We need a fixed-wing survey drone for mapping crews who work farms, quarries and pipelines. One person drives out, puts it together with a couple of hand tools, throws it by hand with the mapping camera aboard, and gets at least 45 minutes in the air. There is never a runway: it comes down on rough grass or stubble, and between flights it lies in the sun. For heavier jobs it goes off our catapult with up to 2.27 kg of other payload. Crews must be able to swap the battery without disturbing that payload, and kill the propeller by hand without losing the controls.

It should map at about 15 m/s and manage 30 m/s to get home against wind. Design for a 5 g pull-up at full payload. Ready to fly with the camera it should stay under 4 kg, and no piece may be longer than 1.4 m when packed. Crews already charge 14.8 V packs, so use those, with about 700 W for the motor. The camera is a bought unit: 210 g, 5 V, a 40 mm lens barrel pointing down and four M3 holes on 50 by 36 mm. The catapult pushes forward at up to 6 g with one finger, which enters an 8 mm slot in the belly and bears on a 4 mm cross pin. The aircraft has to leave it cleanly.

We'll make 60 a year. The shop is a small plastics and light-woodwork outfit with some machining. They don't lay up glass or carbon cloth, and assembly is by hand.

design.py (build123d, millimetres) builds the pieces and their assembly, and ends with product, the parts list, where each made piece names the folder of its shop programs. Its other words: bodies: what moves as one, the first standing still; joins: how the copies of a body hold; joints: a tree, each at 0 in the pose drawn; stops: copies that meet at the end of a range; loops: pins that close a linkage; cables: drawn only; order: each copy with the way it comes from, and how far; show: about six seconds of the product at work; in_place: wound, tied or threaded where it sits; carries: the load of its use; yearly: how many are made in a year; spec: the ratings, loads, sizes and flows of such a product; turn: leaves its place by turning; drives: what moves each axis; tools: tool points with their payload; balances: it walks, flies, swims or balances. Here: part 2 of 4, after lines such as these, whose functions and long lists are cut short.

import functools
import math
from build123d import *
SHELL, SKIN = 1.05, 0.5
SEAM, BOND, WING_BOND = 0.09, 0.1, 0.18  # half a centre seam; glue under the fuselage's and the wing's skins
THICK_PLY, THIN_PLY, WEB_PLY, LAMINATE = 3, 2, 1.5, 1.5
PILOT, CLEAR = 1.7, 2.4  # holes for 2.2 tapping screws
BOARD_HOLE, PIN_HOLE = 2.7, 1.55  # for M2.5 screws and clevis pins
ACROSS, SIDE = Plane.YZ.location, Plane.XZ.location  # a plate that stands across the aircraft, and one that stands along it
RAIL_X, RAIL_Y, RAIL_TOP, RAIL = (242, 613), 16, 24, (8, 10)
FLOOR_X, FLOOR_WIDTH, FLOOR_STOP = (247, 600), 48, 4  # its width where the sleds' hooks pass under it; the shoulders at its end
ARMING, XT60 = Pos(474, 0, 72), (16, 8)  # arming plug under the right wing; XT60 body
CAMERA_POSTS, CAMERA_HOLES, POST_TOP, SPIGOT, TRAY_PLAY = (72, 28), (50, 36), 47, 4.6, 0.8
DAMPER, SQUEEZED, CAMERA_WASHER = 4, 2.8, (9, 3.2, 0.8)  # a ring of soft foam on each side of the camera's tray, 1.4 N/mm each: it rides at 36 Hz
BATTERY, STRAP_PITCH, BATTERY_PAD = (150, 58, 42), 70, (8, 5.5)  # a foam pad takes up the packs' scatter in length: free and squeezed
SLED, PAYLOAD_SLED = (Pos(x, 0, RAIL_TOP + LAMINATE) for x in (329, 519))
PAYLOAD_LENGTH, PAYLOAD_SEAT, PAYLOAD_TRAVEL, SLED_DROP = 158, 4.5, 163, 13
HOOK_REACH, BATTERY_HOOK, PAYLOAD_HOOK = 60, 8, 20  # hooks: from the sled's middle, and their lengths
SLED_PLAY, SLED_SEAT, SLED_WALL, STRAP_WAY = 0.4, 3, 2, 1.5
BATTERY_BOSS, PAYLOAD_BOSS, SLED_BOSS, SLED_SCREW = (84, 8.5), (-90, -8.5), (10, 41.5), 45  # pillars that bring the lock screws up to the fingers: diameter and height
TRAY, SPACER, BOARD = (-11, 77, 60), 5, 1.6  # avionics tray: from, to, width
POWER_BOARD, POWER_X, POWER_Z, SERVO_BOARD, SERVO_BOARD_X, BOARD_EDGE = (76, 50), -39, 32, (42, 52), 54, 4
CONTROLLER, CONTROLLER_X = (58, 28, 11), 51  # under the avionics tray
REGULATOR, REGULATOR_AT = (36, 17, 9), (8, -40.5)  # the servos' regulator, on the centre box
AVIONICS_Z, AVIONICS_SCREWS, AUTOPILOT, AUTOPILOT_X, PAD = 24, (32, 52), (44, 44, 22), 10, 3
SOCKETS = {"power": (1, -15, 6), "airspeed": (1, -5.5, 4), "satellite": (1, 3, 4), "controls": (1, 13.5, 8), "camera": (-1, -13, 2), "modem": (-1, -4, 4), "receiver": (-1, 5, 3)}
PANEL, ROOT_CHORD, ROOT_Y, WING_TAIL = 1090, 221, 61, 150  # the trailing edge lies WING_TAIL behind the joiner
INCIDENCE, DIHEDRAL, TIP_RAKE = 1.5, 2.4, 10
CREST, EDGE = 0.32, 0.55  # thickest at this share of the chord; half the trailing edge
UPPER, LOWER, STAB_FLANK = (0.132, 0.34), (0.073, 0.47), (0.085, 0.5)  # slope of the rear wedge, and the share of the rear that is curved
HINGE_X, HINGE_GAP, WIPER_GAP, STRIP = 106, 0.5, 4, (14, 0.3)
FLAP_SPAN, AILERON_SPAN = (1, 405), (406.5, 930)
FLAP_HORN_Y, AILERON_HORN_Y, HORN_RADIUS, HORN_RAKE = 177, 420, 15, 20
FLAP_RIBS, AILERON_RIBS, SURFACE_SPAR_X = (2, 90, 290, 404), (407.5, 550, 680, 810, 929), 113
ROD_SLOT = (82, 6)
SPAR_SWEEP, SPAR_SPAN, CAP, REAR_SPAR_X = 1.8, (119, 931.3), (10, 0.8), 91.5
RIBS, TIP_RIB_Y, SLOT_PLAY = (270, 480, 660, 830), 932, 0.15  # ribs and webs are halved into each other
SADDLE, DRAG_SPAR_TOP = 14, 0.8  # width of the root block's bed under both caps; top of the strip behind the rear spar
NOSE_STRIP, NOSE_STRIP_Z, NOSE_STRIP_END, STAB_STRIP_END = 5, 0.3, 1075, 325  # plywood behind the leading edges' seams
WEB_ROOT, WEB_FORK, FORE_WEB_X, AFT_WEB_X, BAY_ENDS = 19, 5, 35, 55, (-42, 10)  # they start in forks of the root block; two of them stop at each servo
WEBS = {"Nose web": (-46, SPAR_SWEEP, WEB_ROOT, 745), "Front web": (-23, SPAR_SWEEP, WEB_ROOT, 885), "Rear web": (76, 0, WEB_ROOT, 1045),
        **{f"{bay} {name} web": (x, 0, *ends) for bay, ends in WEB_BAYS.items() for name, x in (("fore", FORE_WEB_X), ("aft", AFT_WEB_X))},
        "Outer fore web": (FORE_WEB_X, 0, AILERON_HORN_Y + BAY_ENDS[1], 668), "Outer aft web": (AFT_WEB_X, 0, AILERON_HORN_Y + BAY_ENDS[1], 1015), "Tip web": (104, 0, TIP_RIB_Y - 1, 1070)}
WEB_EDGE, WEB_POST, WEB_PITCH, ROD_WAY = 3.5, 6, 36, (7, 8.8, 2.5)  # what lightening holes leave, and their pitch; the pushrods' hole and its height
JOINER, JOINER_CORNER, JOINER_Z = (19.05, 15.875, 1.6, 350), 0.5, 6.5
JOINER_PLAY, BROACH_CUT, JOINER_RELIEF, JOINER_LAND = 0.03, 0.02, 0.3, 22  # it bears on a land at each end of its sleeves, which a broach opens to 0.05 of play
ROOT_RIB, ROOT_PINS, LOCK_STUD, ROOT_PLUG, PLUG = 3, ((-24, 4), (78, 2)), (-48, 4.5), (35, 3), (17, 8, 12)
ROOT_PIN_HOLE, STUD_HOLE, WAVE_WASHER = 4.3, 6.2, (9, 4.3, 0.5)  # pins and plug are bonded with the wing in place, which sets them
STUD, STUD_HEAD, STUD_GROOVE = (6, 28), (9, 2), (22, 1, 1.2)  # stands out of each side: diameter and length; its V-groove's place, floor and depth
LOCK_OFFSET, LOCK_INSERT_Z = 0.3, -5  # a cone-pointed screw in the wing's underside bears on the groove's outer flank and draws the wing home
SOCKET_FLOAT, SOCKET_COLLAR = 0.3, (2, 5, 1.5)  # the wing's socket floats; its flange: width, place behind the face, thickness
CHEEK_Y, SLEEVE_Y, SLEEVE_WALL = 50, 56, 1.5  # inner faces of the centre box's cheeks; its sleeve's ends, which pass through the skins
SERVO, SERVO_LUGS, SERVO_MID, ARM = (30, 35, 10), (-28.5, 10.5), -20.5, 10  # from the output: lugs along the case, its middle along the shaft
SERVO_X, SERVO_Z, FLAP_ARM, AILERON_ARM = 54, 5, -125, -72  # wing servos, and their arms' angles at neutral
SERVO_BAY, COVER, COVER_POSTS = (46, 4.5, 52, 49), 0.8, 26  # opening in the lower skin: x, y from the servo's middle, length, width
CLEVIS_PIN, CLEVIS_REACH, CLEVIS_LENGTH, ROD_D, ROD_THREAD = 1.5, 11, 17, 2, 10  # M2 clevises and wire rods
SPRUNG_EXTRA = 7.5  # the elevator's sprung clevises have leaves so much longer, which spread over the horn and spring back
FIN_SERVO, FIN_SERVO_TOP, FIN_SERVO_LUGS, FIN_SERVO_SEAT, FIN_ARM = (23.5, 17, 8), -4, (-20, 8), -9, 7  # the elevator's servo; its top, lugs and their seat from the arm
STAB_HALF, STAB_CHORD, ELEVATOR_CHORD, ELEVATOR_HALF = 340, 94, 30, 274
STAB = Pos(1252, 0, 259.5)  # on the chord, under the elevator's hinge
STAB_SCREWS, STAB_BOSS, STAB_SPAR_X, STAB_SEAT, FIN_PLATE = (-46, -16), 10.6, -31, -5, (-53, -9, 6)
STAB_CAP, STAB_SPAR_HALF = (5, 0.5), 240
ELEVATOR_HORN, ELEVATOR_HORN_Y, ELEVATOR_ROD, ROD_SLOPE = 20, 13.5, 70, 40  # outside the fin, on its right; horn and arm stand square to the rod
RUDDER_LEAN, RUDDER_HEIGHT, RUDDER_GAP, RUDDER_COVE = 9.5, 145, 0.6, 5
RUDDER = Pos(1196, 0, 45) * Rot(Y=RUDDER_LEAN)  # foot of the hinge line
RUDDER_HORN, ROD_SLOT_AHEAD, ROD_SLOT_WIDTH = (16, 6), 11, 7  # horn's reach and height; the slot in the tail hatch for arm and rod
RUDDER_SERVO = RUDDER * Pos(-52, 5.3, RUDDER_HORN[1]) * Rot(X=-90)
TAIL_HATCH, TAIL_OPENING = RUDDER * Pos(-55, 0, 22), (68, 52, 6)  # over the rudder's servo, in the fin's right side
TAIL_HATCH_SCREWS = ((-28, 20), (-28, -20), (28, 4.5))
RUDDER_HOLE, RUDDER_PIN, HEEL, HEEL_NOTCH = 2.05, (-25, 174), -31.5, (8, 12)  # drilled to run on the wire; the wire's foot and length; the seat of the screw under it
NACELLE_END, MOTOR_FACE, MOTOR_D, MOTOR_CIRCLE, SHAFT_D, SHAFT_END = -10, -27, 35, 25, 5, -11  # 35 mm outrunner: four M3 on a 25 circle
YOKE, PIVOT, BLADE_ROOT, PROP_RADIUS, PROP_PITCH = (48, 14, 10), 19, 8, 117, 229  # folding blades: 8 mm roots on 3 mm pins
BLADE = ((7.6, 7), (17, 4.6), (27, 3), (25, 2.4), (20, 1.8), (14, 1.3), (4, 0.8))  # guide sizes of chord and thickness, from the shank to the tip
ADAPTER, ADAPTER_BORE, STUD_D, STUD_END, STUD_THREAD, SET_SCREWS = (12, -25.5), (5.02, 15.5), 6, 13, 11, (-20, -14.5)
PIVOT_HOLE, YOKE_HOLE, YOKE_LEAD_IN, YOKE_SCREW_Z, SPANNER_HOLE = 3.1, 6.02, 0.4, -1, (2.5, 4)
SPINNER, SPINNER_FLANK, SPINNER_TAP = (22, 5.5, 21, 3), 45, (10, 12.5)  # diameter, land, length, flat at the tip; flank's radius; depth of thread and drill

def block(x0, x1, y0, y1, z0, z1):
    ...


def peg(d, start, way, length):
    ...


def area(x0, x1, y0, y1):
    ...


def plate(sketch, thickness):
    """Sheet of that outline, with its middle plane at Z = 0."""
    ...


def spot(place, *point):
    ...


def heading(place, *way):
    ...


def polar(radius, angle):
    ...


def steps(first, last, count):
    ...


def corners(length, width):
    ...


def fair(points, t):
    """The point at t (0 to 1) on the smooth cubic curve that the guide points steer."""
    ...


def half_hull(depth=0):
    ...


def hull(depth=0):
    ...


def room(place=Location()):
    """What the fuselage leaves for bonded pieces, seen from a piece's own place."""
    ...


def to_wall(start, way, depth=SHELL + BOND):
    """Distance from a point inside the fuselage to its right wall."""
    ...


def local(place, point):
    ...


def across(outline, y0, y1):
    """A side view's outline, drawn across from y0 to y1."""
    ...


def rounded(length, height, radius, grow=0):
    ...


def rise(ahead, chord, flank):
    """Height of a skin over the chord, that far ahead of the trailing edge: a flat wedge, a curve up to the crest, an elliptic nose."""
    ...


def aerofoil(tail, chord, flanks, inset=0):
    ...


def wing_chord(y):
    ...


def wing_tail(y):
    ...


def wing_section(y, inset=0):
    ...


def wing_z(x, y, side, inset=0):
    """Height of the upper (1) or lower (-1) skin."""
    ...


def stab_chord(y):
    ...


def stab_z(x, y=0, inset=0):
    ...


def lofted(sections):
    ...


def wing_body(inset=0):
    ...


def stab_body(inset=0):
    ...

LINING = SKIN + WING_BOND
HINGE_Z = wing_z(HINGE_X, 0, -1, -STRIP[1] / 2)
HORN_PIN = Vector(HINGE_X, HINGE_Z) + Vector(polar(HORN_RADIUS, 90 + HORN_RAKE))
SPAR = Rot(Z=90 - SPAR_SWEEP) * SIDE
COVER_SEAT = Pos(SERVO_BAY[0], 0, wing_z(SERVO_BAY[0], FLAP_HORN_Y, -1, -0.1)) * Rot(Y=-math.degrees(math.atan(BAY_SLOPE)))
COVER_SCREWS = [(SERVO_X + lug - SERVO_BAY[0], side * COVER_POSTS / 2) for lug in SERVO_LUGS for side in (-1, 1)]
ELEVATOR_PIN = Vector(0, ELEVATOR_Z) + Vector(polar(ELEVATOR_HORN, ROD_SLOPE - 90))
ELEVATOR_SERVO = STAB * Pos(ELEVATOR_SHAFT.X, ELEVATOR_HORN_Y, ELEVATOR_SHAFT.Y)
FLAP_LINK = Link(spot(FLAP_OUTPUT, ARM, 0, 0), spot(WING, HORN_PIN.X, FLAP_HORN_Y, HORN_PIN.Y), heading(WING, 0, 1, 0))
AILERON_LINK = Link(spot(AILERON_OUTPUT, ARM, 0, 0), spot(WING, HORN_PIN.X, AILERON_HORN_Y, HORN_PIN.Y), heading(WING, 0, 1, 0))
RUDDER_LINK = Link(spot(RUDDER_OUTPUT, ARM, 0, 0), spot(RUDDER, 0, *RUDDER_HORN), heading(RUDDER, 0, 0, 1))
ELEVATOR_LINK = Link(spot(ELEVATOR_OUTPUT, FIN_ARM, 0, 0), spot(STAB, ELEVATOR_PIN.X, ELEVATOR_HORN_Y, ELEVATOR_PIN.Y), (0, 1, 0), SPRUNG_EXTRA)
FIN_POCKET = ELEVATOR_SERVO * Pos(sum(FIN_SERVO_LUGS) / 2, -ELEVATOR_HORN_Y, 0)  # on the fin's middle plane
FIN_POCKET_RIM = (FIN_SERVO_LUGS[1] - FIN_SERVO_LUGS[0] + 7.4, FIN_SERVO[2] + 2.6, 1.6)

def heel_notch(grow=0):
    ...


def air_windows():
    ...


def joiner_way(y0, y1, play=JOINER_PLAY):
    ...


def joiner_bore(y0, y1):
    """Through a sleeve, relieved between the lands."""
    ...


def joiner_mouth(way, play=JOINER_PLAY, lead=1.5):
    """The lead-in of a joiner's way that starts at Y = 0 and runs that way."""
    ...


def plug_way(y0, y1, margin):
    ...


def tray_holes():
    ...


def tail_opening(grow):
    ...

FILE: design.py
def tail_hatch_seats():
    """Under the heads of its sunk screws, Z outward."""
    return [Pos(x, round(to_wall(spot(TAIL_HATCH, x, 0, z), (0, 1, 0), 0) - 3.2, 1), z) * Rot(X=-90) for x, z in TAIL_HATCH_SCREWS]


def make_tail_hatch():  # its slot is open aft, so that it comes off past the rod
    seats, (x, _, z) = tail_hatch_seats(), local(TAIL_HATCH, RUDDER_SERVO.position)
    hollow = room(TAIL_HATCH).cut(*(seat * peg(7.2, (0, 0, -1.5), (0, 0, 1), 12) for seat in seats))
    with BuildSketch() as slot:
        with Locations((x - ROD_SLOT_AHEAD + 30, z)):
            SlotOverall(60, ROD_SLOT_WIDTH)
    with BuildPart() as hatch:
        add(TAIL_HATCH.inverse() * half_hull() & tail_opening(-0.3))
        add([hollow, across(slot.sketch, 0, 30)], mode=Mode.SUBTRACT)
        for seat in seats:
            add([seat * peg(4.8, (0, 0, 0), (0, 0, 1), 10), seat * peg(CLEAR, (0, 0, -2), (0, 0, 1), 3)], mode=Mode.SUBTRACT)
    return hatch.part


def make_tail_hatch_frame():  # doubles the opening's edge and carries the rudder's servo
    seats, outer, inner, end = tail_hatch_seats(), tail_opening(4), tail_opening(-3), TAIL_OPENING[0] / 2
    lugs = [TAIL_HATCH.inverse() * RUDDER_SERVO * Pos(lug, SERVO_MID, -1) for lug in SERVO_LUGS]
    ears = [seat * peg(10.4, (0, 0, -7.5), (0, 0, 1), 16) for seat in seats]
    hollow = (Pos(Y=-2.2) * room(TAIL_HATCH) & tail_opening(6)).fuse(inner).cut(*ears)
    with BuildPart() as frame:
        add(room(TAIL_HATCH) & outer)
        add(hollow, mode=Mode.SUBTRACT)
        for lug, side in zip(lugs, (-1, 1)):
            x, y, z = lug.position
            riser = block(*sorted((side * (end - 2.5), side * (end + 3))), y - 6, 20, z - 4, z + 4) & room(TAIL_HATCH)
            add([block(*sorted((x - side * 3.5, side * end)), y - 6, y, z - 4, z + 4), riser])
            add(lug * peg(PILOT, (0, 0, 0), (0, 0, -1), 6), mode=Mode.SUBTRACT)
        for seat in seats:
            add([seat * peg(7.8, (0, 0, -1.5), (0, 0, 1), 12), seat * peg(PILOT, (0, 0, -8), (0, 0, 1), 8)], mode=Mode.SUBTRACT)
    return frame.part


# ================================================================ trays and boards
def make_camera_tray():
    with BuildSketch() as outline:
        RectangleRounded(CAMERA_POSTS[0] + 12, 50, 6)
        Circle(20.5, mode=Mode.SUBTRACT)
        for holes, d in ((CAMERA_POSTS, SPIGOT + 2 * TRAY_PLAY), (CAMERA_HOLES, 3.4)):
            with Locations(corners(*holes)):
                Circle(d / 2, mode=Mode.SUBTRACT)
    return plate(outline.sketch, LAMINATE)


def make_camera_damper():
    with BuildSketch() as outline:
        Circle(CAMERA_WASHER[0] / 2)
        Circle(SPIGOT / 2 + 0.1, mode=Mode.SUBTRACT)
    return plate(outline.sketch, DAMPER)


def make_floor():  # narrow where the sleds are set down, with ramped ears for the battery's hooks and edges for the payload's
    reach, hook, narrow, edge = HOOK_REACH, BATTERY_HOOK, RAIL_Y + RAIL[0] / 2, FLOOR_WIDTH / 2
    battery, payload, ramp = SLED.position.X, PAYLOAD_SLED.position.X, 2
    wide, stop = payload - reach - PAYLOAD_HOOK / 2 - 4, payload + reach + PAYLOAD_HOOK / 2 + 0.2
    side = [(FLOOR_X[0], narrow)]
    for x in (battery - reach, battery + reach):
        side += [(x - hook / 2 - ramp, narrow), (x - hook / 2, edge), (x + hook / 2, edge), (x + hook / 2 + ramp, narrow)]
    side += [(wide - 2 * ramp, narrow), (wide, edge), (stop, edge), (stop, edge + FLOOR_STOP), (FLOOR_X[1], edge + FLOOR_STOP)]
    with BuildSketch() as outline:
        Polygon(*((x, -y) for x, y in side), *side[::-1], align=None)
        with Locations((battery + 10, 0), (payload, 0)):
            with GridLocations(42, 0, 3, 1):
                RectangleRounded(34, 18, 5, mode=Mode.SUBTRACT)
        with Locations([tuple(spot(place, *boss, 0))[:2] for place, boss in ((SLED, BATTERY_BOSS), (PAYLOAD_SLED, PAYLOAD_BOSS))]):
            Circle(2.3, mode=Mode.SUBTRACT)
    return plate(outline.sketch, LAMINATE)


def sled(front, rear, boss, seat, hook):
    """A deck between two stops, with room under it for straps. It hooks under the floor's edges; the tip of a thumb screw locks it."""
    half, edge, foot = BATTERY[1] / 2, FLOOR_WIDTH / 2, RAIL_Y - RAIL[0] / 2
    (boss_x, boss_y), (boss_d, boss_top), under = boss, SLED_BOSS, -LAMINATE - SLED_PLAY
    with BuildSketch() as claw:
        Polygon((foot, 0), (edge + SLED_PLAY, 0), (edge + SLED_PLAY, under), (edge - 3, under), (edge - 3, under - 0.8), (edge - 2, under - 1.8),
                (edge + 3, under - 1.8), (half, 0), (half, SLED_SEAT), (foot, SLED_SEAT), align=None)
    with BuildPart() as deck_part:
        with BuildSketch(Plane.XY.offset(STRAP_WAY)):
            add(area(front, rear, -half, half))
            with GridLocations(47, 0, 3, 1):
                RectangleRounded(39, 22, 6, mode=Mode.SUBTRACT)
        extrude(amount=seat - STRAP_WAY)
        add([block(front - SLED_WALL, front, -half, half, 0, 22), block(rear, rear + SLED_WALL, -half, half, 0, 10)])
        chamfer(deck_part.edges().filter_by(Axis.Y).filter_by(lambda top: top.center().Z > 9 and front <= round(top.center().X, 3) <= rear), 1)
        add([block(*sorted((boss_x, rear + 1 if boss_x > 0 else front - 1)), boss_y - 3, boss_y + 3, 0, 8), peg(boss_d, (boss_x, boss_y, 0), (0, 0, 1), boss_top)])
        for turn in (Rot(), Rot(Z=180)):
            add(turn * block(-10, 10, foot, half, 0, SLED_SEAT))
            add([turn * Solid.extrude(Pos(X=x - hook / 2) * ACROSS * claw.sketch.face(), (hook, 0, 0)) for x in (-HOOK_REACH, HOOK_REACH)])
        add([peg(5, (boss_x, boss_y, boss_top), (0, 0, -1), 7), peg(4.4, (boss_x, boss_y, 0), (0, 0, 1), boss_top)], mode=Mode.SUBTRACT)
    return deck_part.part


def make_battery_sled():  # the front frame is its stop
    return sled(-BATTERY[0] / 2 - BATTERY_PAD[1], BATTERY[0] / 2, BATTERY_BOSS, SLED_SEAT, BATTERY_HOOK)


def make_payload_sled():  # the floor's shoulders are its stop
    return sled(-PAYLOAD_LENGTH / 2, PAYLOAD_LENGTH / 2, PAYLOAD_BOSS, PAYLOAD_SEAT, PAYLOAD_HOOK)


def make_battery_pad():
    with BuildSketch() as outline:
        RectangleRounded(BATTERY[1] - 8, 16, 3)
    return plate(outline.sketch, BATTERY_PAD[0])


def board_holes(size, x=0):
    return [(x + dx, dy) for dx, dy in corners(size[0] - 2 * BOARD_EDGE, size[1] - 2 * BOARD_EDGE)]


def make_avionics_tray():
    x0, x1, width = TRAY
    with BuildSketch() as outline:
        with Locations(((x0 + x1) / 2, 0)):
            RectangleRounded(x1 - x0, width, 4)
        with Locations(tray_holes()):
            Circle(CLEAR / 2, mode=Mode.SUBTRACT)
        with Locations(board_holes(SERVO_BOARD, SERVO_BOARD_X)):
            Circle(BOARD_HOLE / 2, mode=Mode.SUBTRACT)
        with Locations([(CONTROLLER_X, side * (CONTROLLER[1] / 2 + 0.6)) for side in (-1, 1)]):
            RectangleRounded(12, 2.4, 0.8, mode=Mode.SUBTRACT)
    return plate(outline.sketch, LAMINATE)


def make_autopilot_pad():
    with BuildSketch() as outline:
        RectangleRounded(AUTOPILOT[0] - 2, AUTOPILOT[1] - 2, 4)
    return plate(outline.sketch, PAD)


def bare_board(size):
    with BuildPart() as board:
        with BuildSketch():
            RectangleRounded(*size, 2)
            with Locations(board_holes(size)):
                Circle(BOARD_HOLE / 2, mode=Mode.SUBTRACT)
        extrude(amount=BOARD)
    return board.part


def make_power_board():
    return bare_board(POWER_BOARD)


def make_servo_board():
    return bare_board(SERVO_BOARD)


# ================================================================ tail pieces
def make_fin_post():  # closes the fin round the rudder, carries its hinge wire and the elevator's servo, and cradles the fin plate
    foot, top, (x0, x1, thick) = -RUDDER_GAP, RUDDER_HEIGHT + RUDDER_GAP, FIN_PLATE
    head, pocket = RUDDER.inverse() * STAB * Pos(Z=STAB_SEAT - thick - BOND), RUDDER.inverse() * FIN_POCKET
    (length, height, _), seat = FIN_POCKET_RIM, ELEVATOR_HORN_Y + FIN_SERVO_SEAT
    with BuildPart() as post:
        add(block(-13, -11.5, -15, 15, foot - 4, 230) - head * block(-80, 20, -20, 20, -0.5, 60))
        add([block(-13, 36, -15, 15, foot - 2, foot), block(-13, 30, -15, 15, top, top + 2), peg(7, (0, 0, HEEL), (0, 0, 1), -HEEL - 1)])
        add([head * block(x0 - 1.6, x1 + 1.6, -15, 15, -1.5, 3) - head * block(x0 - BOND, x1 + BOND, -20, 20, 0, 5), pocket * block(-length / 2 - 2, length / 2 + 2, seat - 7, 15, -height / 2 - 2, height / 2 + 2)])
        add(room(RUDDER), mode=Mode.INTERSECT)
        add(RUDDER.inverse() * hull() & pocket * across(rounded(*FIN_POCKET_RIM), seat, 20))
        add(RUDDER.inverse() * hull() & across(heel_notch(-0.2), -15, 15) & block(-9, 9, -15, 15, HEEL, 0))
        add([peg(7, (0, 0, foot - 2), (0, 0, 1), 2.3), peg(7, (0, 0, top - 0.3), (0, 0, 1), 5.3)])
        add([peg(ROD_D + 0.1, (0, 0, HEEL), (0, 0, 1), sum(RUDDER_PIN) + 0.3 - HEEL), peg(2.3, (0, 0, HEEL - 1), (0, 0, 1), -HEEL - 6)], mode=Mode.SUBTRACT)
        add([pocket * block(1 - length / 2, length / 2 - 1, seat, 20, 1 - height / 2, height / 2 - 1),
             pocket * block(-FIN_SERVO[0] / 2 - 0.3, FIN_SERVO[0] / 2 + 0.3, -20, 20, 1 - height / 2, height / 2 - 1)], mode=Mode.SUBTRACT)
        add([RUDDER.inverse() * ELEVATOR_SERVO * peg(PILOT, (lug, FIN_SERVO_SEAT, 0), (0, -1, 0), 8) for lug in FIN_SERVO_LUGS], mode=Mode.SUBTRACT)
        add([head * peg(5, (x, 0, 1), (0, 0, -1), 4) for x in STAB_SCREWS], mode=Mode.SUBTRACT)
    return post.part


def rudder_section(z, inset):
    chord = to_wall(spot(RUDDER, 0, 0.3, z), heading(RUDDER, 1, 0, 0), 0)
    flank = [(f * chord, to_wall(spot(RUDDER, f * chord, 0, z), (0, 1, 0), 0) - inset) for f in (0, 0.35, 0.7, 0.94)]
    right, left = Edge.make_spline(flank), Edge.make_spline([(x, -y) for x, y in flank[::-1]])
    nose, tail = Edge.make_three_point_arc(left @ 1, (-flank[0][1], 0), right @ 0), Edge.make_three_point_arc(right @ 1, (chord - inset - 0.5, 0), left @ 0)
    return Pos(Z=z) * Wire([nose, right, tail, left])


HORN_FOOT = (2.5, 14)  # of the rudder's horn, behind the hinge line


def make_rudder():
    high, (x0, x1) = RUDDER_HORN[1], HORN_FOOT
    hollow = Solid.make_loft([rudder_section(z, 0.85) for z in steps(2.5, RUDDER_HEIGHT - 2.5, 2)])
    with BuildPart() as rudder:
        add(Solid.make_loft([rudder_section(z, 0) for z in steps(0, RUDDER_HEIGHT, 2)]))
        add(hollow - block(x0 - 1, x1 + 2, -2, 15, 0, high + 2.5), mode=Mode.SUBTRACT)
        add(block(x0 - 0.1, x1 + 0.1, 0, 15, high - LAMINATE / 2 - 0.1, high + LAMINATE / 2 + 0.1), mode=Mode.SUBTRACT)
        Hole(RUDDER_HOLE / 2)
        with Locations((22, 0)):  # lets the powder out
            Hole(2.5)
    return rudder.part


def make_rudder_horn():
    reach, (x0, x1) = RUDDER_HORN[0], HORN_FOOT
    with BuildSketch() as outline:
        Polygon((x0, 0), (x1, 0), (x1, 8), (2, reach + 1.5), (-1, reach - 2), (x0, reach - 5.5), align=None)
        with Locations((0, reach)):
            Circle(2.6)
            Circle(PIN_HOLE / 2, mode=Mode.SUBTRACT)
    return plate(outline.sketch, LAMINATE)


def make_rudder_pin():  # it lies loose in the post, and drops out through the keel once the heel's screw is out
    with BuildPart() as pin:
        Cylinder(ROD_D / 2, RUDDER_PIN[1], align=(Align.CENTER, Align.CENTER, Align.MIN))
    return pin.part


def fin_plate_outline():
    x0, x1, thick = FIN_PLATE
    flank = [(x, min(to_wall(spot(STAB, x, 0, z), (0, 1, 0)) for z in (STAB_SEAT, STAB_SEAT - thick)) - 0.05) for x in steps(x0, x1, 2)]
    with BuildSketch() as outline:
        with BuildLine():
            right, left = ThreePointArc(flank), ThreePointArc([(x, -y) for x, y in flank])
            Line(right @ 0, left @ 0)
            Line(right @ 1, left @ 1)
        make_face()
        fillet(outline.vertices(), 2)
    return outline.sketch


def make_fin_plate():  # two M4 threads for the stabiliser
    with BuildPart() as fin_plate:
        extrude(fin_plate_outline(), FIN_PLATE[2], dir=(0, 0, -1))
        with Locations([(x, 0) for x in STAB_SCREWS]):
            Hole(2)
    return fin_plate.part


def stab_trim():
    with BuildSketch() as trim:
        with Locations((20 - HINGE_GAP, 0)):
            RectangleRounded(40, 2 * ELEVATOR_HALF + 2, 1.6)
        with Locations([(x, 0) for x in STAB_SCREWS]):
            Circle(STAB_BOSS / 2 + 0.2)
    return trim.sketch


@functools.cache
def stab_blank():
    with BuildPart() as blank:
        add(stab_body() & block(-100, 50, -400, 400, SEAM, 20))
        add(stab_body(SKIN), mode=Mode.SUBTRACT)
    return blank.part


def make_stabiliser_skin():  # the same piece above and below
    with BuildPart() as skin:
        add(stab_blank())
        extrude(stab_trim(), 10, dir=(0, 0, 1), mode=Mode.SUBTRACT)
    return skin.part


def stab_cap_z(y):
    return min(stab_z(STAB_SPAR_X + dx, y, LINING) for dx in (-STAB_CAP[0] / 2, STAB_CAP[0] / 2))


def stab_band(first, second):
    """The face between two lines along the stabiliser's spar, each a side and a depth under its cap's outer face."""
    with BuildSketch() as band:
        with BuildLine():
            a, b = (Spline([(y, side * (stab_cap_z(y) - under)) for y in steps(-STAB_SPAR_HALF, STAB_SPAR_HALF, 12)]) for side, under in (first, second))
            Line(a @ 0, b @ 0)
            Line(a @ 1, b @ 1)
        make_face()
    return band.sketch


def make_stabiliser_cap():
    return plate(stab_band((1, 0), (1, STAB_CAP[1])), STAB_CAP[0])


def make_stabiliser_spar():
    with BuildSketch() as outline:
        add(stab_band((1, STAB_CAP[1] + 0.05), (-1, STAB_CAP[1] + 0.05)))
        add(area(-8.1, 8.1, 0.9, 6), mode=Mode.SUBTRACT)
    return plate(outline.sketch, THIN_PLY)


def make_stabiliser_rear_spar():
    with BuildPart() as spar:
        Box(3, 2 * ELEVATOR_HALF + 8, 2 * round(stab_z(-HINGE_GAP, 0, LINING), 1))
    return spar.part


def make_stabiliser_block():  # takes the two screws
    core = aerofoil(ELEVATOR_CHORD, STAB_CHORD, (STAB_FLANK, STAB_FLANK), LINING) & area(STAB_SCREWS[0] - 8, STAB_SCREWS[1] + 8, -9, 9)
    with BuildPart() as hard_point:
        extrude(Pos(Y=-8) * SIDE * core, 16, dir=(0, 1, 0))
        for x in STAB_SCREWS:
            add(peg(STAB_BOSS, (x, 0, STAB_SEAT), (0, 0, 1), stab_z(x) - STAB_SEAT - 0.2))
            with Locations((x, 0, stab_z(x) - 0.2)):
                CounterSinkHole(2.2, 4.5, counter_sink_angle=90)
        add(block(STAB_SPAR_X - THIN_PLY / 2 - 0.1, STAB_SPAR_X + THIN_PLY / 2 + 0.1, -9, 9, -9, 1), mode=Mode.SUBTRACT)
        for side in (-1, 1):
            add(block(STAB_SPAR_X - STAB_CAP[0] / 2 - 0.2, STAB_SPAR_X + STAB_CAP[0] / 2 + 0.2, -9, 9, *sorted((side * (stab_cap_z(0) - STAB_CAP[1] - 0.08), side * 9))), mode=Mode.SUBTRACT)
    return hard_point.part


def nose_outline(chord, tail, flank, half, ys):
    """In plan: a strip that far over or under the chord, pushed forward until it meets the skin."""
    def front(y):
        nose, high = CREST * chord(y) - LINING, rise((1 - CREST) * chord(y), chord(y), flank) - LINING
        return tail(y) - chord(y) + LINING + nose * (1 - math.sqrt(1 - (half / high) ** 2))

    with BuildSketch() as outline:
        with BuildLine():
            a, b = (Spline([(front(y) + x, y) for y in ys]) for x in (0, NOSE_STRIP))
            Line(a @ 0, b @ 0)
            Line(a @ 1, b @ 1)
        make_face()
    return outline.sketch


def make_stabiliser_nose_strip():  # both skins seat on it, which brings their edges in line
    ys = [STAB_STRIP_END * math.sin(a) / math.sin(1.2) for a in steps(-1.2, 1.2, 32)]
    return plate(nose_outline(stab_chord, lambda y: ELEVATOR_CHORD, STAB_FLANK, THIN_PLY / 2, ys), THIN_PLY)


ELEVATOR_SECTION = [(HINGE_GAP, stab_z(HINGE_GAP)), (3, -stab_z(3)), (ELEVATOR_CHORD, -EDGE), (ELEVATOR_CHORD, EDGE)]
ELEVATOR_SLOT = (15, 1.6)  # for the horn


def strip_of(section, y0, y1):
    with BuildPart() as strip:
        with BuildSketch(Plane.XZ.offset(-y0)):
            Polygon(*section, align=None)
        extrude(amount=y1 - y0, dir=(0, 1, 0))
    return strip.part


def make_elevator():
    with BuildPart() as elevator:
        add(strip_of(ELEVATOR_SECTION, -ELEVATOR_HALF, ELEVATOR_HALF))
        with BuildSketch():
            with Locations((0, ELEVATOR_HORN_Y)):
                SlotOverall(2 * ELEVATOR_SLOT[0], ELEVATOR_SLOT[1])
        extrude(amount=5, both=True, mode=Mode.SUBTRACT)
    return elevator.part


def make_elevator_horn():
    x, z = ELEVATOR_PIN.X, ELEVATOR_PIN.Y
    with BuildSketch() as outline:
        Polygon((1.2, stab_z(1.2) - 0.2), (3, -stab_z(3)), (x - 2, z - 1.2), (x + 2.3, z + 0.4), (14, -stab_z(14)), (14, stab_z(14) - 0.2), align=None)
        with Locations((x, z)):
            Circle(2.5)
            Circle(PIN_HOLE / 2, mode=Mode.SUBTRACT)
    return plate(outline.sketch, LAMINATE)


def hinge_strip(length):
    with BuildSketch() as outline:
        Rectangle(STRIP[0], length)
    return plate(outline.sketch, STRIP[1])


def make_elevator_hinge():  # aramid
    return hinge_strip(2 * ELEVATOR_HALF - 2)


# ================================================================ wing pieces
LOCK_Y = CHEEK_Y + STUD_GROOVE[0] + LOCK_OFFSET - ROOT_Y


def wing_trim(side):
    """What is cut out of the upper (1) or lower (-1) skin, in plan."""
    end = AILERON_SPAN[1] + 1
    with BuildSketch() as trim:
        with Locations((HINGE_X - HINGE_GAP + 28, end / 2 - 4)):
            RectangleRounded(56, end + 8, 1.6)
        for y in (FLAP_HORN_Y, AILERON_HORN_Y):
            if side > 0:
                with Locations((ROD_SLOT[0] + 20, y)):
                    SlotOverall(40, ROD_SLOT[1])
            else:
                with Locations((SERVO_BAY[0], y + SERVO_MID + SERVO_BAY[1])):
                    RectangleRounded(*SERVO_BAY[2:], 3)
        if side < 0:
            with Locations((LOCK_STUD[0], LOCK_Y)):  # for the lock screw's key
                Circle(2.75)
    return trim.sketch


@functools.cache
def wing_blank(side):
    with BuildPart() as blank:
        add(wing_body() & block(-100, 200, 2 * SEAM, PANEL + 10, *sorted((side * SEAM, side * 30))))
        add(wing_body(SKIN), mode=Mode.SUBTRACT)
    return blank.part


@functools.cache
def wing_skin(side):
    with BuildPart() as skin:
        add(wing_blank(side))
        extrude(wing_trim(side), 30, dir=(0, 0, side), mode=Mode.SUBTRACT)
    return skin.part


def make_right_upper_skin():
    return wing_skin(1)


def make_right_lower_skin():
    return wing_skin(-1)


def make_left_upper_skin():
    return mirror(wing_skin(1), Plane.XZ)


def make_left_lower_skin():
    return mirror(wing_skin(-1), Plane.XZ)


def spar_x(y):
    return y * math.tan(math.radians(SPAR_SWEEP))


def cap_z(y, side, under=0):
    """Height of a spar cap's outer face, or that far under it."""
    return side * (min(abs(wing_z(spar_x(y) + dx, y, side, LINING)) for dx in (-CAP[0] / 2, CAP[0] / 2)) - under)


def spar_band(y0, y1, first, second):
    """The face between two lines along the spar, each a (side, under) of cap_z."""
    with BuildSketch() as band:
        with BuildLine():
            a, b = (Spline([(y, cap_z(y, *line)) for y in steps(y0, y1, 10)]) for line in (first, second))
            Line(a @ 0, b @ 0)
            Line(a @ 1, b @ 1)
        make_face()
    return band.sketch


def spar_cap(side):
    return plate(spar_band(ROOT_RIB + 0.2, SPAR_SPAN[1], (side, 0), (side, CAP[1])), CAP[0])


def make_upper_cap():
    return spar_cap(1)


def make_lower_cap():
    return spar_cap(-1)


JOINER_END = JOINER[3] / 2 - ROOT_Y + 0.4


def make_spar_web():  # its tongue is bonded into the end of the root block's sleeve, and stops the joiner
    high = JOINER[1] / 2 + JOINER_PLAY - BOND
    with BuildSketch() as outline:
        add(spar_band(*SPAR_SPAN, (1, CAP[1] + 0.05), (-1, CAP[1] + 0.05)))
        add(Rot(Z=-DIHEDRAL) * area(JOINER_END, SPAR_SPAN[0] + 2, JOINER_Z - high, JOINER_Z + high))
        add([halving(math.hypot(y, spar_x(y)), THIN_PLY, mid_height(spar_x(y), y), 1) for y in RIBS], mode=Mode.SUBTRACT)
    return plate(outline.sketch, THICK_PLY)


def make_rear_spar():
    x = REAR_SPAR_X + THIN_PLY / 2
    with BuildSketch() as outline:
        add(area(*REAR_SPAN, wing_z(x, 0, -1, LINING), wing_z(x, 0, 1, LINING)))
        for y in (FLAP_HORN_Y, AILERON_HORN_Y):
            add(area(y - 3.5, y + 3.5, 1, 20), mode=Mode.SUBTRACT)
    return plate(outline.sketch, THIN_PLY)


# It carries the lower skin out to the hinge, and slopes clear of the wiper
DRAG_SPAR_X = (REAR_SPAR_X + THIN_PLY / 2 + BOND, HINGE_X - 2.5)
DRAG_SPAR = [*((x, wing_z(x, 0, -1, LINING)) for x in DRAG_SPAR_X), (DRAG_SPAR_X[1], wing_z(DRAG_SPAR_X[1], 0, -1, LINING + 1.7)), (DRAG_SPAR_X[0], DRAG_SPAR_TOP)]
REAR_SPAN = (ROOT_RIB + BOND, TIP_RIB_Y - THIN_PLY / 2 - BOND)


def make_drag_spar():
    return strip_of(DRAG_SPAR, 0, REAR_SPAN[1] - REAR_SPAN[0])


def make_nose_strip():  # both skins seat on it, which brings their edges in line
    ys = [REAR_SPAN[0] + (NOSE_STRIP_END - REAR_SPAN[0]) * math.sin(a) / math.sin(1.4) for a in steps(0, 1.4, 24)]
    return plate(nose_outline(wing_chord, wing_tail, LOWER, THIN_PLY / 2 - NOSE_STRIP_Z, ys), THIN_PLY)


def web_x(name, y):
    x, sweep, _, _ = WEBS[name]
    return x + y * math.tan(math.radians(sweep))


def web_place(name):
    x, sweep, _, _ = WEBS[name]
    return Pos(X=x) * Rot(Z=90 - sweep) * SIDE


def between_skins(x, y, width, bond=WING_BOND):
    """The lowest and highest that a plate of that width may reach."""
    return [side * min(abs(wing_z(x + dx, y, side, SKIN + bond)) for dx in (-width / 2, width / 2)) for side in (-1, 1)]


def halving(at, thickness, level, way):
    """The slot for a plate that crosses there, open upward (1) or downward (-1)."""
    return area(at - thickness / 2 - SLOT_PLAY, at + thickness / 2 + SLOT_PLAY, *sorted((level - way * BOND / 2, way * 20)))


def mid_height(x, y):
    return sum(between_skins(x, y, 0)) / 2


def web(name, bond=WING_BOND):
    _, sweep, y0, y1 = WEBS[name]
    stretch = 1 / math.cos(math.radians(sweep))
    ribs = [y for y in (*RIBS, TIP_RIB_Y) if y0 < y < y1]
    rods = [y for y in (FLAP_HORN_Y, AILERON_HORN_Y) if y0 < y < y1 and web_x(name, y) > SERVO_X]
    stops = sorted([y0, *(y for y in ribs + rods if y < TIP_RIB_Y), max(y0, min(y1, TIP_RIB_Y))])
    with BuildSketch() as outline:
        with BuildLine():
            a, b = (Spline([(y * stretch, between_skins(web_x(name, y), y, WEB_PLY, bond)[k]) for y in steps(y0, y1, max(4, round((y1 - y0) / 25)))]) for k in (0, 1))
            Line(a @ 0, b @ 0)
            Line(a @ 1, b @ 1)
        make_face()
        for y in ribs:
            add(halving(y * stretch, THIN_PLY, mid_height(web_x(name, y), y), 1), mode=Mode.SUBTRACT)
        for y in rods:
            with Locations((y, ROD_WAY[2])):
                RectangleRounded(*ROD_WAY[:2], 1.5, mode=Mode.SUBTRACT)
        for start, end in zip(stops, stops[1:]):
            posts = steps(start + WEB_POST, end - WEB_POST, max(1, round((end - start) / WEB_PITCH)))
            for near, far in zip(posts, posts[1:]):
                low, high = between_skins(web_x(name, far), far, WEB_PLY)
                if min(high - low - 2 * WEB_EDGE, far - near) > 5:
                    with Locations(((near + far) / 2 * stretch, (low + high) / 2)):
                        SlotOverall(far - near - WEB_POST, math.floor(high - low - 2 * WEB_EDGE), mode=Mode.SUBTRACT)
    return plate(outline.sketch, WEB_PLY)


def make_nose_web():
    return web("Nose web")


def make_front_web():
    return web("Front web")


def make_rear_web():
    return web("Rear web")


def make_root_fore_web():
    return web("Root fore web")


def make_root_aft_web():
    return web("Root aft web")


def make_mid_fore_web():
    return web("Mid fore web")


def make_mid_aft_web():
    return web("Mid aft web")


def make_outer_fore_web():
    return web("Outer fore web")


def make_outer_aft_web():
    return web("Outer aft web")


def make_tip_web():  # the skin slopes away from its square edge, so it is cut closer
    return web("Tip web", BOND)

def rib(y, tail=REAR_SPAR_X - THIN_PLY / 2):
    x, nose, notch = spar_x(y), WING_TAIL - wing_chord(y) + NOSE_STRIP + 2, CAP[0] / 2 + 0.2
    webs = [web_x(name, y) for name, (_, _, y0, y1) in WEBS.items() if y0 < y < y1]
    lines = sorted([nose, x, *webs, tail])
    with BuildSketch() as outline:
        add(wing_section(y + THIN_PLY / 2, LINING + 0.04) & area(nose, tail, -20, 20))
        add([halving(at, WEB_PLY, mid_height(at, y), -1) for at in webs], mode=Mode.SUBTRACT)
        if y < SPAR_SPAN[1]:
            add([area(x - notch, x + notch, *sorted((cap_z(y, side, CAP[1] + 0.1), side * 20))) for side in (-1, 1)], mode=Mode.SUBTRACT)
            add(halving(x, THICK_PLY, mid_height(x, y), -1), mode=Mode.SUBTRACT)
        for front, back in zip(lines, lines[1:]):  # the aileron's lead runs through one of these holes
            low, high = between_skins((front + back) / 2, y, 6)
            if (d := math.floor(min(high - low - 2 * WEB_EDGE, back - front - 3 * WEB_EDGE))) > 5:
                with Locations(((front + back) / 2, (low + high) / 2)):
                    Circle(d / 2, mode=Mode.SUBTRACT)
    return plate(outline.sketch, THIN_PLY)


def make_inner_rib():
    return rib(RIBS[0])


def make_middle_rib():
    return rib(RIBS[1])


def make_outer_rib():
    return rib(RIBS[2])


def make_last_rib():
    return rib(RIBS[3])


def make_tip_rib():
    return rib(TIP_RIB_Y, WING_TAIL - 12)


ROOT_WEBS = [name for name, (_, _, start, _) in WEBS.items() if start == WEB_ROOT]


@functools.cache
def make_right_root_block():  # root rib, joiner box and sockets in one; both caps are bedded on it over its whole length
    level, end, fork, (x, z) = Rot(X=-DIHEDRAL), SPAR_SPAN[0] - 0.15, WEB_ROOT + WEB_FORK, LOCK_STUD
    bosses = [joiner_way(0, end + 2, 2.2), plug_way(0, fork, 1.5), *(peg(8.5, (px, 0, pz), (0, 1, 0), fork) for px, pz in ROOT_PINS),
              block(x - 5, x + 5, 0, fork, -20, z + 4.5), block(AFT_WEB_X - 2.5, AFT_WEB_X + 2.5, 0, fork, 0, 6)]
    with BuildPart() as root:
        add([block(-80, HINGE_X - 10, -1, ROOT_RIB, -20, 20), SPAR * block(0, end + 2, -20, 20, -SADDLE / 2, SADDLE / 2), *(level * boss for boss in bosses)])
        add(lofted([(y, wing_section(y, LINING)) for y in (0, end)]), mode=Mode.INTERSECT)
        for side in (1, -1):
            add(SPAR * plate(spar_band(ROOT_RIB, end + 5, (side, -2), (side, CAP[1] + 0.05)), CAP[0] + 0.4), mode=Mode.SUBTRACT)
        add([level * way for way in (*joiner_bore(0, JOINER_END), joiner_way(0, end + 3), joiner_mouth(1), plug_way(-2, fork + 1, 0.1))], mode=Mode.SUBTRACT)
        add([web_place(name) * block(WEB_ROOT - BOND, fork + 2, -20, 20, -WEB_PLY / 2 - SLOT_PLAY, WEB_PLY / 2 + SLOT_PLAY) for name in ROOT_WEBS], mode=Mode.SUBTRACT)
        add([level * peg(ROOT_PIN_HOLE, (px, -2, pz), (0, 1, 0), 17) for px, pz in ROOT_PINS], mode=Mode.SUBTRACT)
        add([level * peg(STUD_HOLE, (x, -2, z), (0, 1, 0), CHEEK_Y + STUD[1] - ROOT_Y + 2.6), level * peg(5, (x, LOCK_Y, -10), (0, 0, 1), 16 + LOCK_INSERT_Z),
             level * peg(4.2, (x, LOCK_Y, -10), (0, 0, 1), 10 + z)], mode=Mode.SUBTRACT)
    return root.part


def make_left_root_block():
    return mirror(make_right_root_block(), Plane.XZ)


def make_servo_frame():
    lugs = [SERVO_X + lug for lug in SERVO_LUGS]
    bed = SERVO_Z + 1
    roof = Solid.extrude(Pos(Y=-20) * SIDE * wing_section(AILERON_HORN_Y, LINING), (0, 40, 0))
    with BuildPart() as frame:
        add([block(x - 4, x + 4, -16, 16, bed, 20) for x in lugs])
        add([block(*lugs, y - 2, y + 2, SERVO_Z + SERVO[2] / 2 + 0.3, 20) for y in (-COVER_POSTS / 2, COVER_POSTS / 2)])
        add(roof, mode=Mode.INTERSECT)
        add([COVER_SEAT * peg(5.5, (x, y, 0), (0, 0, 1), 15.5) for x, y in COVER_SCREWS])
        add([COVER_SEAT * peg(PILOT, (x, y, 0), (0, 0, 1), 7.5) for x, y in COVER_SCREWS], mode=Mode.SUBTRACT)
        with Locations([(x, 0) for x in lugs]):
            Hole(PILOT / 2)
    return frame.part


def make_servo_cover():
    with BuildSketch() as outline:
        with Locations((0, SERVO_BAY[1])):
            RectangleRounded(SERVO_BAY[2] + 6, SERVO_BAY[3] + 6, 5)
        with Locations(COVER_SCREWS):
            Circle(CLEAR / 2, mode=Mode.SUBTRACT)
    return plate(outline.sketch, COVER)


def surface_skin(span, flank, gap, horn_y=None):
    """A flat skin of a flap or aileron, from its trailing edge forward."""
    width = (WING_TAIL - HINGE_X - gap) * math.hypot(1, flank[0])
    with BuildSketch() as outline:
        add(area(-width, 0, *span))
        if horn_y:
            add(area(-width, 12 - width, horn_y - LAMINATE / 2 - 0.1, horn_y + LAMINATE / 2 + 0.1), mode=Mode.SUBTRACT)
    return plate(outline.sketch, SKIN)


def make_flap_upper_skin():
    return surface_skin(FLAP_SPAN, UPPER, WIPER_GAP, FLAP_HORN_Y)


def make_flap_lower_skin():
    return surface_skin(FLAP_SPAN, LOWER, HINGE_GAP)


def make_aileron_upper_skin():
    return surface_skin(AILERON_SPAN, UPPER, WIPER_GAP, AILERON_HORN_Y)


def make_aileron_lower_skin():
    return surface_skin(AILERON_SPAN, LOWER, HINGE_GAP)


def inside(x, side):
    return x, wing_z(x, 0, side, SKIN + 0.05)


# The spar's nose is the wiper: it turns under the wing's upper skin and shuts the hinge gap.
WIPER = [tuple(Vector(HINGE_X, HINGE_Z) + Vector(polar(9.3, angle)))[:2] for angle in (95, 122)]
SURFACE_SPAR = [inside(HINGE_X + 1, -1), inside(SURFACE_SPAR_X, -1), inside(SURFACE_SPAR_X, 1), inside(HINGE_X + WIPER_GAP, 1), *WIPER]


def make_flap_spar():
    return strip_of(SURFACE_SPAR, 0, FLAP_SPAN[1] - FLAP_SPAN[0])


def make_aileron_spar():
    return strip_of(SURFACE_SPAR, 0, AILERON_SPAN[1] - AILERON_SPAN[0])


def make_surface_rib():
    with BuildSketch() as outline:
        Polygon(inside(SURFACE_SPAR_X, -1), inside(143, -1), inside(143, 1), inside(SURFACE_SPAR_X, 1), align=None)
    return plate(outline.sketch, THIN_PLY)


def make_horn():
    x, z = HORN_PIN.X, HORN_PIN.Y
    with BuildSketch() as outline:
        Polygon(inside(SURFACE_SPAR_X, -1), inside(135, -1), inside(135, 1), inside(121, 1), (110, z - 0.6), (x + 0.5, z + 2.4), (x - 0.5, z - 2.4),
                (HINGE_X + 2, inside(HINGE_X + 2, 1)[1] + 0.1), inside(SURFACE_SPAR_X, 1), align=None)
        with Locations((x, z)):
            Circle(2.5)
            Circle(PIN_HOLE / 2, mode=Mode.SUBTRACT)
    return plate(outline.sketch, LAMINATE)


def make_flap_hinge():  # aramid
    return hinge_strip(FLAP_SPAN[1] - FLAP_SPAN[0] - 2)


def make_aileron_hinge():  # aramid
    return hinge_strip(AILERON_SPAN[1] - AILERON_SPAN[0] - 2)


def make_joiner():  # its square corners bear close to the sleeves' side walls
    w, h, wall, length = JOINER
    with BuildPart() as joiner:
        with BuildSketch(Plane.XZ):
            RectangleRounded(w, h, JOINER_CORNER)
            Rectangle(w - 2 * wall, h - 2 * wall, mode=Mode.SUBTRACT)
        extrude(amount=length / 2, both=True)
    return joiner.part


def pushrod(link):  # M2 at both ends
    with BuildPart() as rod:
        add(peg(ROD_D, (0, 0, 0), (1, 0, 0), link.length))
    return rod.part


def make_flap_rod():
    return pushrod(FLAP_LINK)


def make_aileron_rod():
    return pushrod(AILERON_LINK)


def make_rudder_rod():
    return pushrod(RUDDER_LINK)


def make_elevator_rod():
    return pushrod(ELEVATOR_LINK)


# ================================================================ propeller hub
def make_prop_adapter():  # left-hand M6 stud; two M3 set screws bear on the shaft's flat
    d, front = ADAPTER
    with BuildPart() as adapter:
        add(peg(d, (0, 0, front), (0, 0, 1), -YOKE[2] / 2 - front))
        add(peg(STUD_D, (0, 0, -YOKE[2] / 2), (0, 0, 1), STUD_END + YOKE[2] / 2))
        chamfer(adapter.edges().filter_by(GeomType.CIRCLE).sort_by(Axis.Z)[-1], 0.7)
        add(peg(ADAPTER_BORE[0], (0, 0, front), (0, 0, 1), ADAPTER_BORE[1]), mode=Mode.SUBTRACT)
        chamfer(adapter.edges().filter_by(GeomType.CIRCLE).group_by(Axis.Z)[0], 0.3)
        add([peg(3, (0, 0, z), (1, 0, 0), d) for z in SET_SCREWS], mode=Mode.SUBTRACT)
    return adapter.part


YOKE_FLOOR, YOKE_FORK = PIVOT - BLADE_ROOT / 2 - 0.1, BLADE_ROOT + 0.2


def make_yoke():
    length, width, thick = YOKE
    with BuildPart() as yoke:
        with BuildSketch(Plane.XZ):
            SlotOverall(length, thick)
            with GridLocations(2 * PIVOT, 0, 2, 1):
                Circle(PIVOT_HOLE / 2, mode=Mode.SUBTRACT)
        extrude(amount=width / 2, both=True)
        with GridLocations(2 * YOKE_FLOOR + 20, 0, 2, 1):
            Box(20, YOKE_FORK, 20, mode=Mode.SUBTRACT)
        with Locations(Plane.YX.offset(thick / 2)):
            CounterSinkHole(YOKE_HOLE / 2, YOKE_HOLE / 2 + YOKE_LEAD_IN, counter_sink_angle=90)
        add(peg(3, (0, 0, YOKE_SCREW_Z), (0, 1, 0), width), mode=Mode.SUBTRACT)  # an M3 set screw carries the torque
    return yoke.part


def spinner_flank():
    d, land, length, tip = SPINNER
    return RadiusArc((d / 2, land), (tip / 2, length), -SPINNER_FLANK)


def make_spinner():  # the nut that clamps the yoke, turned by a pin spanner; its left-hand thread tightens under power, and a set screw locks it against the brake
    d, land, length, tip = SPINNER
    thread, drilled = SPINNER_TAP
    flank = spinner_flank()
    with BuildPart() as spinner:
        with BuildSketch(Plane.XZ):
            with BuildLine():
                Polyline((tip / 2, length), (0, length), (0, drilled), (2.5, drilled), (2.5, thread), (STUD_D / 2, thread), (STUD_D / 2, 0), (d / 2, 0), (d / 2, land))
                add(flank)
            make_face()
        revolve(axis=Axis.Z)
        add([peg(SPANNER_HOLE[0], (0, -d / 2, land / 2), (0, 1, 0), SPANNER_HOLE[1]), peg(3, (0, 0, land / 2), (0, 1, 0), d)], mode=Mode.SUBTRACT)
    return spinner.part


# ================================================================ bought units
def make_blade():
    """About its pivot. The square heel stops it on the yoke when open, the shank when folded."""
    half, sections = BLADE_ROOT / 2, []
    for t, radius in zip(steps(0, 1, 12), steps(PIVOT + 6.5, PROP_RADIUS, 12)):
        (chord, thick), twist = fair(BLADE, t), math.atan(PROP_PITCH / (2 * math.pi * math.hypot(radius, 22)))
        ring = [(chord / 2 * math.cos(a), thick / 2 * math.sin(a)) for a in steps(0, 2 * math.pi, 12)[:-1]]
        section = Edge.make_spline(ring, periodic=True, parameters=list(range(13)))
        sections.append(Wire([Pos(X=radius - PIVOT) * ACROSS * Rot(Z=math.degrees(twist)) * section]))
    with BuildPart() as blade:
        with BuildSketch(Plane.XZ):
            Circle(half)
            Polygon((-half, -half), (7, -half), (7, half), (0, half), (-half, 0), align=None)
            Circle(PIVOT_HOLE / 2, mode=Mode.SUBTRACT)
        extrude(amount=half, both=True)
        add(Solid.make_loft(sections))
    return blade.part


TEETH, MAGNETS, STACK = 12, 14, (-14, -38)  # the motor's inside, from its mounting face
CLIP, CLIP_Z, CLIP_PLAY = (9, 4, 0.7), 0.05, 0.05  # E-clip DIN 6799 4 on its shaft: outside, groove, thickness; its place; play in the groove


def make_motor_stator():
    with BuildPart() as stator:
        add([peg(MOTOR_D, (0, 0, 0), (0, 0, -1), 8), peg(15, (0, 0, 0), (0, 0, -1), 40)])
        with BuildSketch(Plane.XY.offset(STACK[0])):
            Circle(14.2)
            Circle(13, mode=Mode.SUBTRACT)
            with PolarLocations(13.5, TEETH, 180 / TEETH):
                Rectangle(3, 1.4, mode=Mode.SUBTRACT)
            with PolarLocations(10, TEETH):
                Rectangle(7, 2)
        extrude(amount=STACK[1] - STACK[0])
        with PolarLocations(MOTOR_CIRCLE / 2, 4):
            Hole(1.5, 8)
        extrude(air_windows(), 8, dir=(0, 0, -1), mode=Mode.SUBTRACT)
        add([peg(7.8, (0, 0, 0), (0, 0, -1), 40), peg(13, (0, 0, 0), (0, 0, -1), 4), peg(11, (0, 0, -35), (0, 0, -1), 5)], mode=Mode.SUBTRACT)
    return stator.part


def make_motor_winding():
    with BuildPart() as winding:
        with BuildSketch(Plane.XY.offset(STACK[0] + 2)):
            with PolarLocations(0, TEETH):
                Polygon((7.8, -1.7), (12.4, -2.9), (12.4, 2.9), (7.8, 1.7), align=None)
        extrude(amount=STACK[1] - STACK[0] - 4)
        add(peg(19, (0, 0, STACK[0] + 1), (0, 0, 1), 2))
        add([peg(15, (0, 0, 0), (0, 0, -1), 45), make_motor_stator()], mode=Mode.SUBTRACT)
    return winding.part


def make_motor_rotor():
    with BuildPart() as rotor:
        add(peg(MOTOR_D, (0, 0, -9), (0, 0, -1), 37))
        chamfer(rotor.edges().sort_by(Axis.Z)[0], 2)
        add(peg(MOTOR_D - 2.4, (0, 0, -9), (0, 0, -1), 33), mode=Mode.SUBTRACT)
        with BuildSketch(Plane.XY.offset(STACK[0])):
            with PolarLocations(15.5, MAGNETS):
                Rectangle(2, 5)
        extrude(amount=STACK[1] - STACK[0])
        with PolarLocations(10, 5):
            Hole(3.5)
        add([peg(SHAFT_D, (0, 0, -47), (0, 0, 1), 47 + SHAFT_END - MOTOR_FACE), peg(6.8, (0, 0, -42), (0, 0, 1), 1.9)])
        add(block(2, 4, -3, 3, 3, 20), mode=Mode.SUBTRACT)
        with BuildSketch(Plane.XY.offset(CLIP_Z - CLIP_PLAY)):
            Circle(SHAFT_D)
            Circle(CLIP[1] / 2, mode=Mode.SUBTRACT)
        extrude(amount=CLIP[2] + CLIP_PLAY, mode=Mode.SUBTRACT)
    return rotor.part


def make_motor_clip():  # passes the thrust from the shaft to the front bearing's inner ring
    outside, groove, thick = CLIP
    with BuildPart() as clip:
        with BuildSketch():
            Circle(outside / 2)
            Circle(groove / 2, mode=Mode.SUBTRACT)
            Rectangle(outside, 0.85 * groove, align=(Align.MIN, Align.CENTER), mode=Mode.SUBTRACT)
        extrude(amount=thick)
    return clip.part


def sleeve(outside, bore, length):
    with BuildPart() as ring:
        Cylinder(outside / 2, length, align=(Align.CENTER, Align.CENTER, Align.MIN))
        Hole(bore / 2)
    return ring.part


def make_motor_front_bearing():  # 695ZZ
    return sleeve(13, SHAFT_D + 0.03, 4)


def make_motor_rear_bearing():  # 685ZZ
    return sleeve(11, SHAFT_D + 0.03, 5)


def make_servo_case():  # thin wing servo with flat lugs; its shaft lies along Y
    length, height, thick = SERVO
    middle = sum(SERVO_LUGS) / 2
    with BuildPart() as case:
        with Locations((middle, SERVO_MID)):
            Box(length, height, thick)
            fillet(case.edges().filter_by(Axis.Y), 1.5)
            Box(length + 16, 9, 2)
        with Locations([(lug, SERVO_MID) for lug in SERVO_LUGS]):
            Hole(CLEAR / 2)
        add(peg(5.05, (0, 0, 0), (0, -1, 0), 10), mode=Mode.SUBTRACT)
    return case.part


def servo_arm(reach, hub):
    with BuildPart() as arm:
        with BuildSketch(Plane.XZ):
            Circle(3.3)
            with Locations((reach / 2, 0)):
                SlotCenterToCenter(reach, 4.2)
            with Locations((reach, 0)):
                Circle(PIN_HOLE / 2, mode=Mode.SUBTRACT)
        extrude(amount=LAMINATE / 2, both=True)
        add([peg(6.6, (0, 0, 0), (0, -1, 0), hub), peg(5, (0, 0, 0), (0, -1, 0), 9.9), peg(4, (0, 0, 0), (0, 1, 0), 1.6)])
    return arm.part


def make_servo_arm():
    return servo_arm(ARM, 2.9)


def make_fin_servo_case():  # micro servo that lies across the fin; its shaft lies along Y
    length, height, thick = FIN_SERVO
    middle = sum(FIN_SERVO_LUGS) / 2
    with BuildPart() as case:
        with Locations((middle, FIN_SERVO_TOP - height / 2)):
            Box(length, height, thick)
        fillet(case.edges().filter_by(Axis.Y), 1)
        add(block(FIN_SERVO_LUGS[0] - 2.3, FIN_SERVO_LUGS[1] + 2.3, FIN_SERVO_SEAT, FIN_SERVO_SEAT + 1.5, -thick / 2, thick / 2))
        add([peg(5.05, (0, 0, 0), (0, -1, 0), 10), *(peg(CLEAR, (lug, 0, 0), (0, -1, 0), 12) for lug in FIN_SERVO_LUGS)], mode=Mode.SUBTRACT)
    return case.part


def make_fin_servo_arm():
    return servo_arm(FIN_ARM, -FIN_SERVO_TOP - 0.1)


def make_clevis():
    with BuildPart() as clevis:
        with BuildSketch():
            Circle(2)
            Rectangle(10, 4, align=(Align.MIN, Align.CENTER))
            Circle(CLEVIS_PIN / 2, mode=Mode.SUBTRACT)
        extrude(amount=2.1, both=True)
        add(peg(3.8, (9, 0, 0), (1, 0, 0), CLEVIS_LENGTH - 9))
        add([block(-3, 8.5, -3, 3, -0.85, 0.85), peg(ROD_D, (8, 0, 0), (1, 0, 0), 10)], mode=Mode.SUBTRACT)
    return clevis.part


def make_sprung_clevis():  # its pin is riveted in one leaf; a fingernail spreads the leaves
    leaf, extra = 0.5, SPRUNG_EXTRA
    with BuildPart() as clevis:
        with BuildSketch():
            Circle(2)
            Rectangle(10 + extra, 4, align=(Align.MIN, Align.CENTER))
        extrude(amount=0.85 + leaf, both=True)
        add(peg(2.7, (9 + extra, 0, 0), (1, 0, 0), CLEVIS_LENGTH - 9))
        add([block(-3, 8.5 + extra, -3, 3, -0.85, 0.85), peg(ROD_D, (8 + extra, 0, 0), (1, 0, 0), 10), peg(PIN_HOLE, (0, 0, 0), (0, 0, -1), 2)], mode=Mode.SUBTRACT)
        add(peg(CLEVIS_PIN, (0, 0, 1), (0, 0, -1), 2.6))
    return clevis.part


def case_of(length, width, height, radius=2):
    with BuildPart() as case:
        Box(length, width, height, align=(Align.CENTER, Align.CENTER, Align.MIN))
        fillet(case.edges().filter_by(Axis.Z), radius)
    return case.part


def make_battery():
    with BuildPart() as battery:
        Box(*BATTERY, align=(Align.CENTER, Align.CENTER, Align.MIN))
        fillet(battery.edges().filter_by(Axis.X), 3)
    return battery.part


def strap(width, around, high):
    """A closed band round a unit and the tray under it."""
    with BuildPart() as band:
        with BuildSketch(Plane.YZ):
            with Locations((0, (high - LAMINATE) / 2)):
                RectangleRounded(around + 2, high + LAMINATE + 2, 1.2)
                RectangleRounded(around, high + LAMINATE, 0.2, mode=Mode.SUBTRACT)
        extrude(amount=width / 2, both=True)
    return band.part


def make_battery_strap():
    return strap(20, *BATTERY[1:])


def make_controller_strap():
    return strap(10, *CONTROLLER[1:])


PHASE_SOCKETS = (-6, 0, 6)


def make_speed_controller():
    with BuildPart() as controller:
        add(case_of(*CONTROLLER))
        with Locations((0, 0, CONTROLLER[2])):
            with GridLocations(0, 3.5, 1, 7):
                Box(44, 2, 6, mode=Mode.SUBTRACT)
        add([peg(4, (CONTROLLER[0] / 2, y, CONTROLLER[2] / 2), (-1, 0, 0), 6) for y in PHASE_SOCKETS], mode=Mode.SUBTRACT)
    return controller.part


def make_autopilot():
    length, width, height = AUTOPILOT
    with BuildPart() as autopilot:
        add(case_of(length, width, 9))
        with BuildSketch(Plane.XY.offset(9)) as cube:
            Rectangle(length - 6, width - 6)
            chamfer(cube.vertices(), 5)
        extrude(amount=height - 9)
        for side, x, ways in SOCKETS.values():
            with Locations((x, side * width / 2, 4.5)):
                Box(1.25 * ways + 1.55, 4, 4.4, mode=Mode.SUBTRACT)
    return autopilot.part


def make_servo_regulator():
    return case_of(*REGULATOR)


def make_telemetry_modem():
    with BuildPart() as modem:
        add(case_of(30, 52, 10))
        with Locations((0, 0, 10)):
            with GridLocations(4, 0, 6, 1):
                Box(2, 34, 5, mode=Mode.SUBTRACT)
    return modem.part


def make_receiver():
    return case_of(22, 34, 7)


def make_satellite_receiver():
    with BuildPart() as receiver:
        add(case_of(28, 28, 5))
        add(Pos(Z=5) * case_of(22, 22, 4))
    return receiver.part


def make_airspeed_sensor():
    with BuildPart() as sensor:
        add(case_of(20, 16, 8))
        add([peg(3, (x, 0, 5), (0, -1, 0), 13) for x in (-3, 3)])
    return sensor.part


def make_camera():
    with BuildPart() as camera:
        add(case_of(60, 46, 38, 4))
        add([peg(40, (0, 0, 0), (0, 0, -1), 18), peg(36, (0, 0, 0), (0, 0, -1), 27)])
        add(peg(24, (0, 0, -27), (0, 0, 1), 1.5), mode=Mode.SUBTRACT)
        with Locations(corners(*CAMERA_HOLES)):
            Hole(1.5, 6)
    return camera.part


PLUG_PINS = [(x, z) for x in (-4, 0, 4) for z in (-1.5, 1.5)]
XT60_PINS = [(-3.6, 0), (3.6, 0)]


def plug(width, height, length, pins, d, reach):
    with BuildPart() as body:
        Box(width, length, height, align=(Align.CENTER, Align.MIN, Align.CENTER))
        add([peg(d, (x, 0, z), (0, -1, 0), reach) for x, z in pins])
    return body.part


def socket(width, height, length, pins, d, reach):
    with BuildPart() as body:
        Box(width, length, height, align=(Align.CENTER, Align.MAX, Align.CENTER))
        add([peg(d, (x, 0, z), (0, -1, 0), reach + 0.5) for x, z in pins], mode=Mode.SUBTRACT)
    return body.part


def make_wing_plug():
    return plug(*PLUG, PLUG_PINS, 1.2, 6)


def make_wing_socket():
    collar, behind, thick = SOCKET_COLLAR
    with BuildPart() as body:
        with Locations((0, -behind - thick / 2)):
            Box(PLUG[0] + 2 * collar, thick, PLUG[1] + 2 * collar)
        add(block(-PLUG[0] / 2, PLUG[0] / 2, -PLUG[2], 0, -PLUG[1] / 2, PLUG[1] / 2))
        for x, z in PLUG_PINS:
            add([peg(1.25, (x, 0, z), (0, -1, 0), 6.5), Solid.make_cone(1.3, 0.5, 0.8, Plane((x, 0.1, z), z_dir=(0, -1, 0)))], mode=Mode.SUBTRACT)
    return body.part


def make_arming_plug():
    return plug(*XT60, 14, XT60_PINS, 3.5, 7)
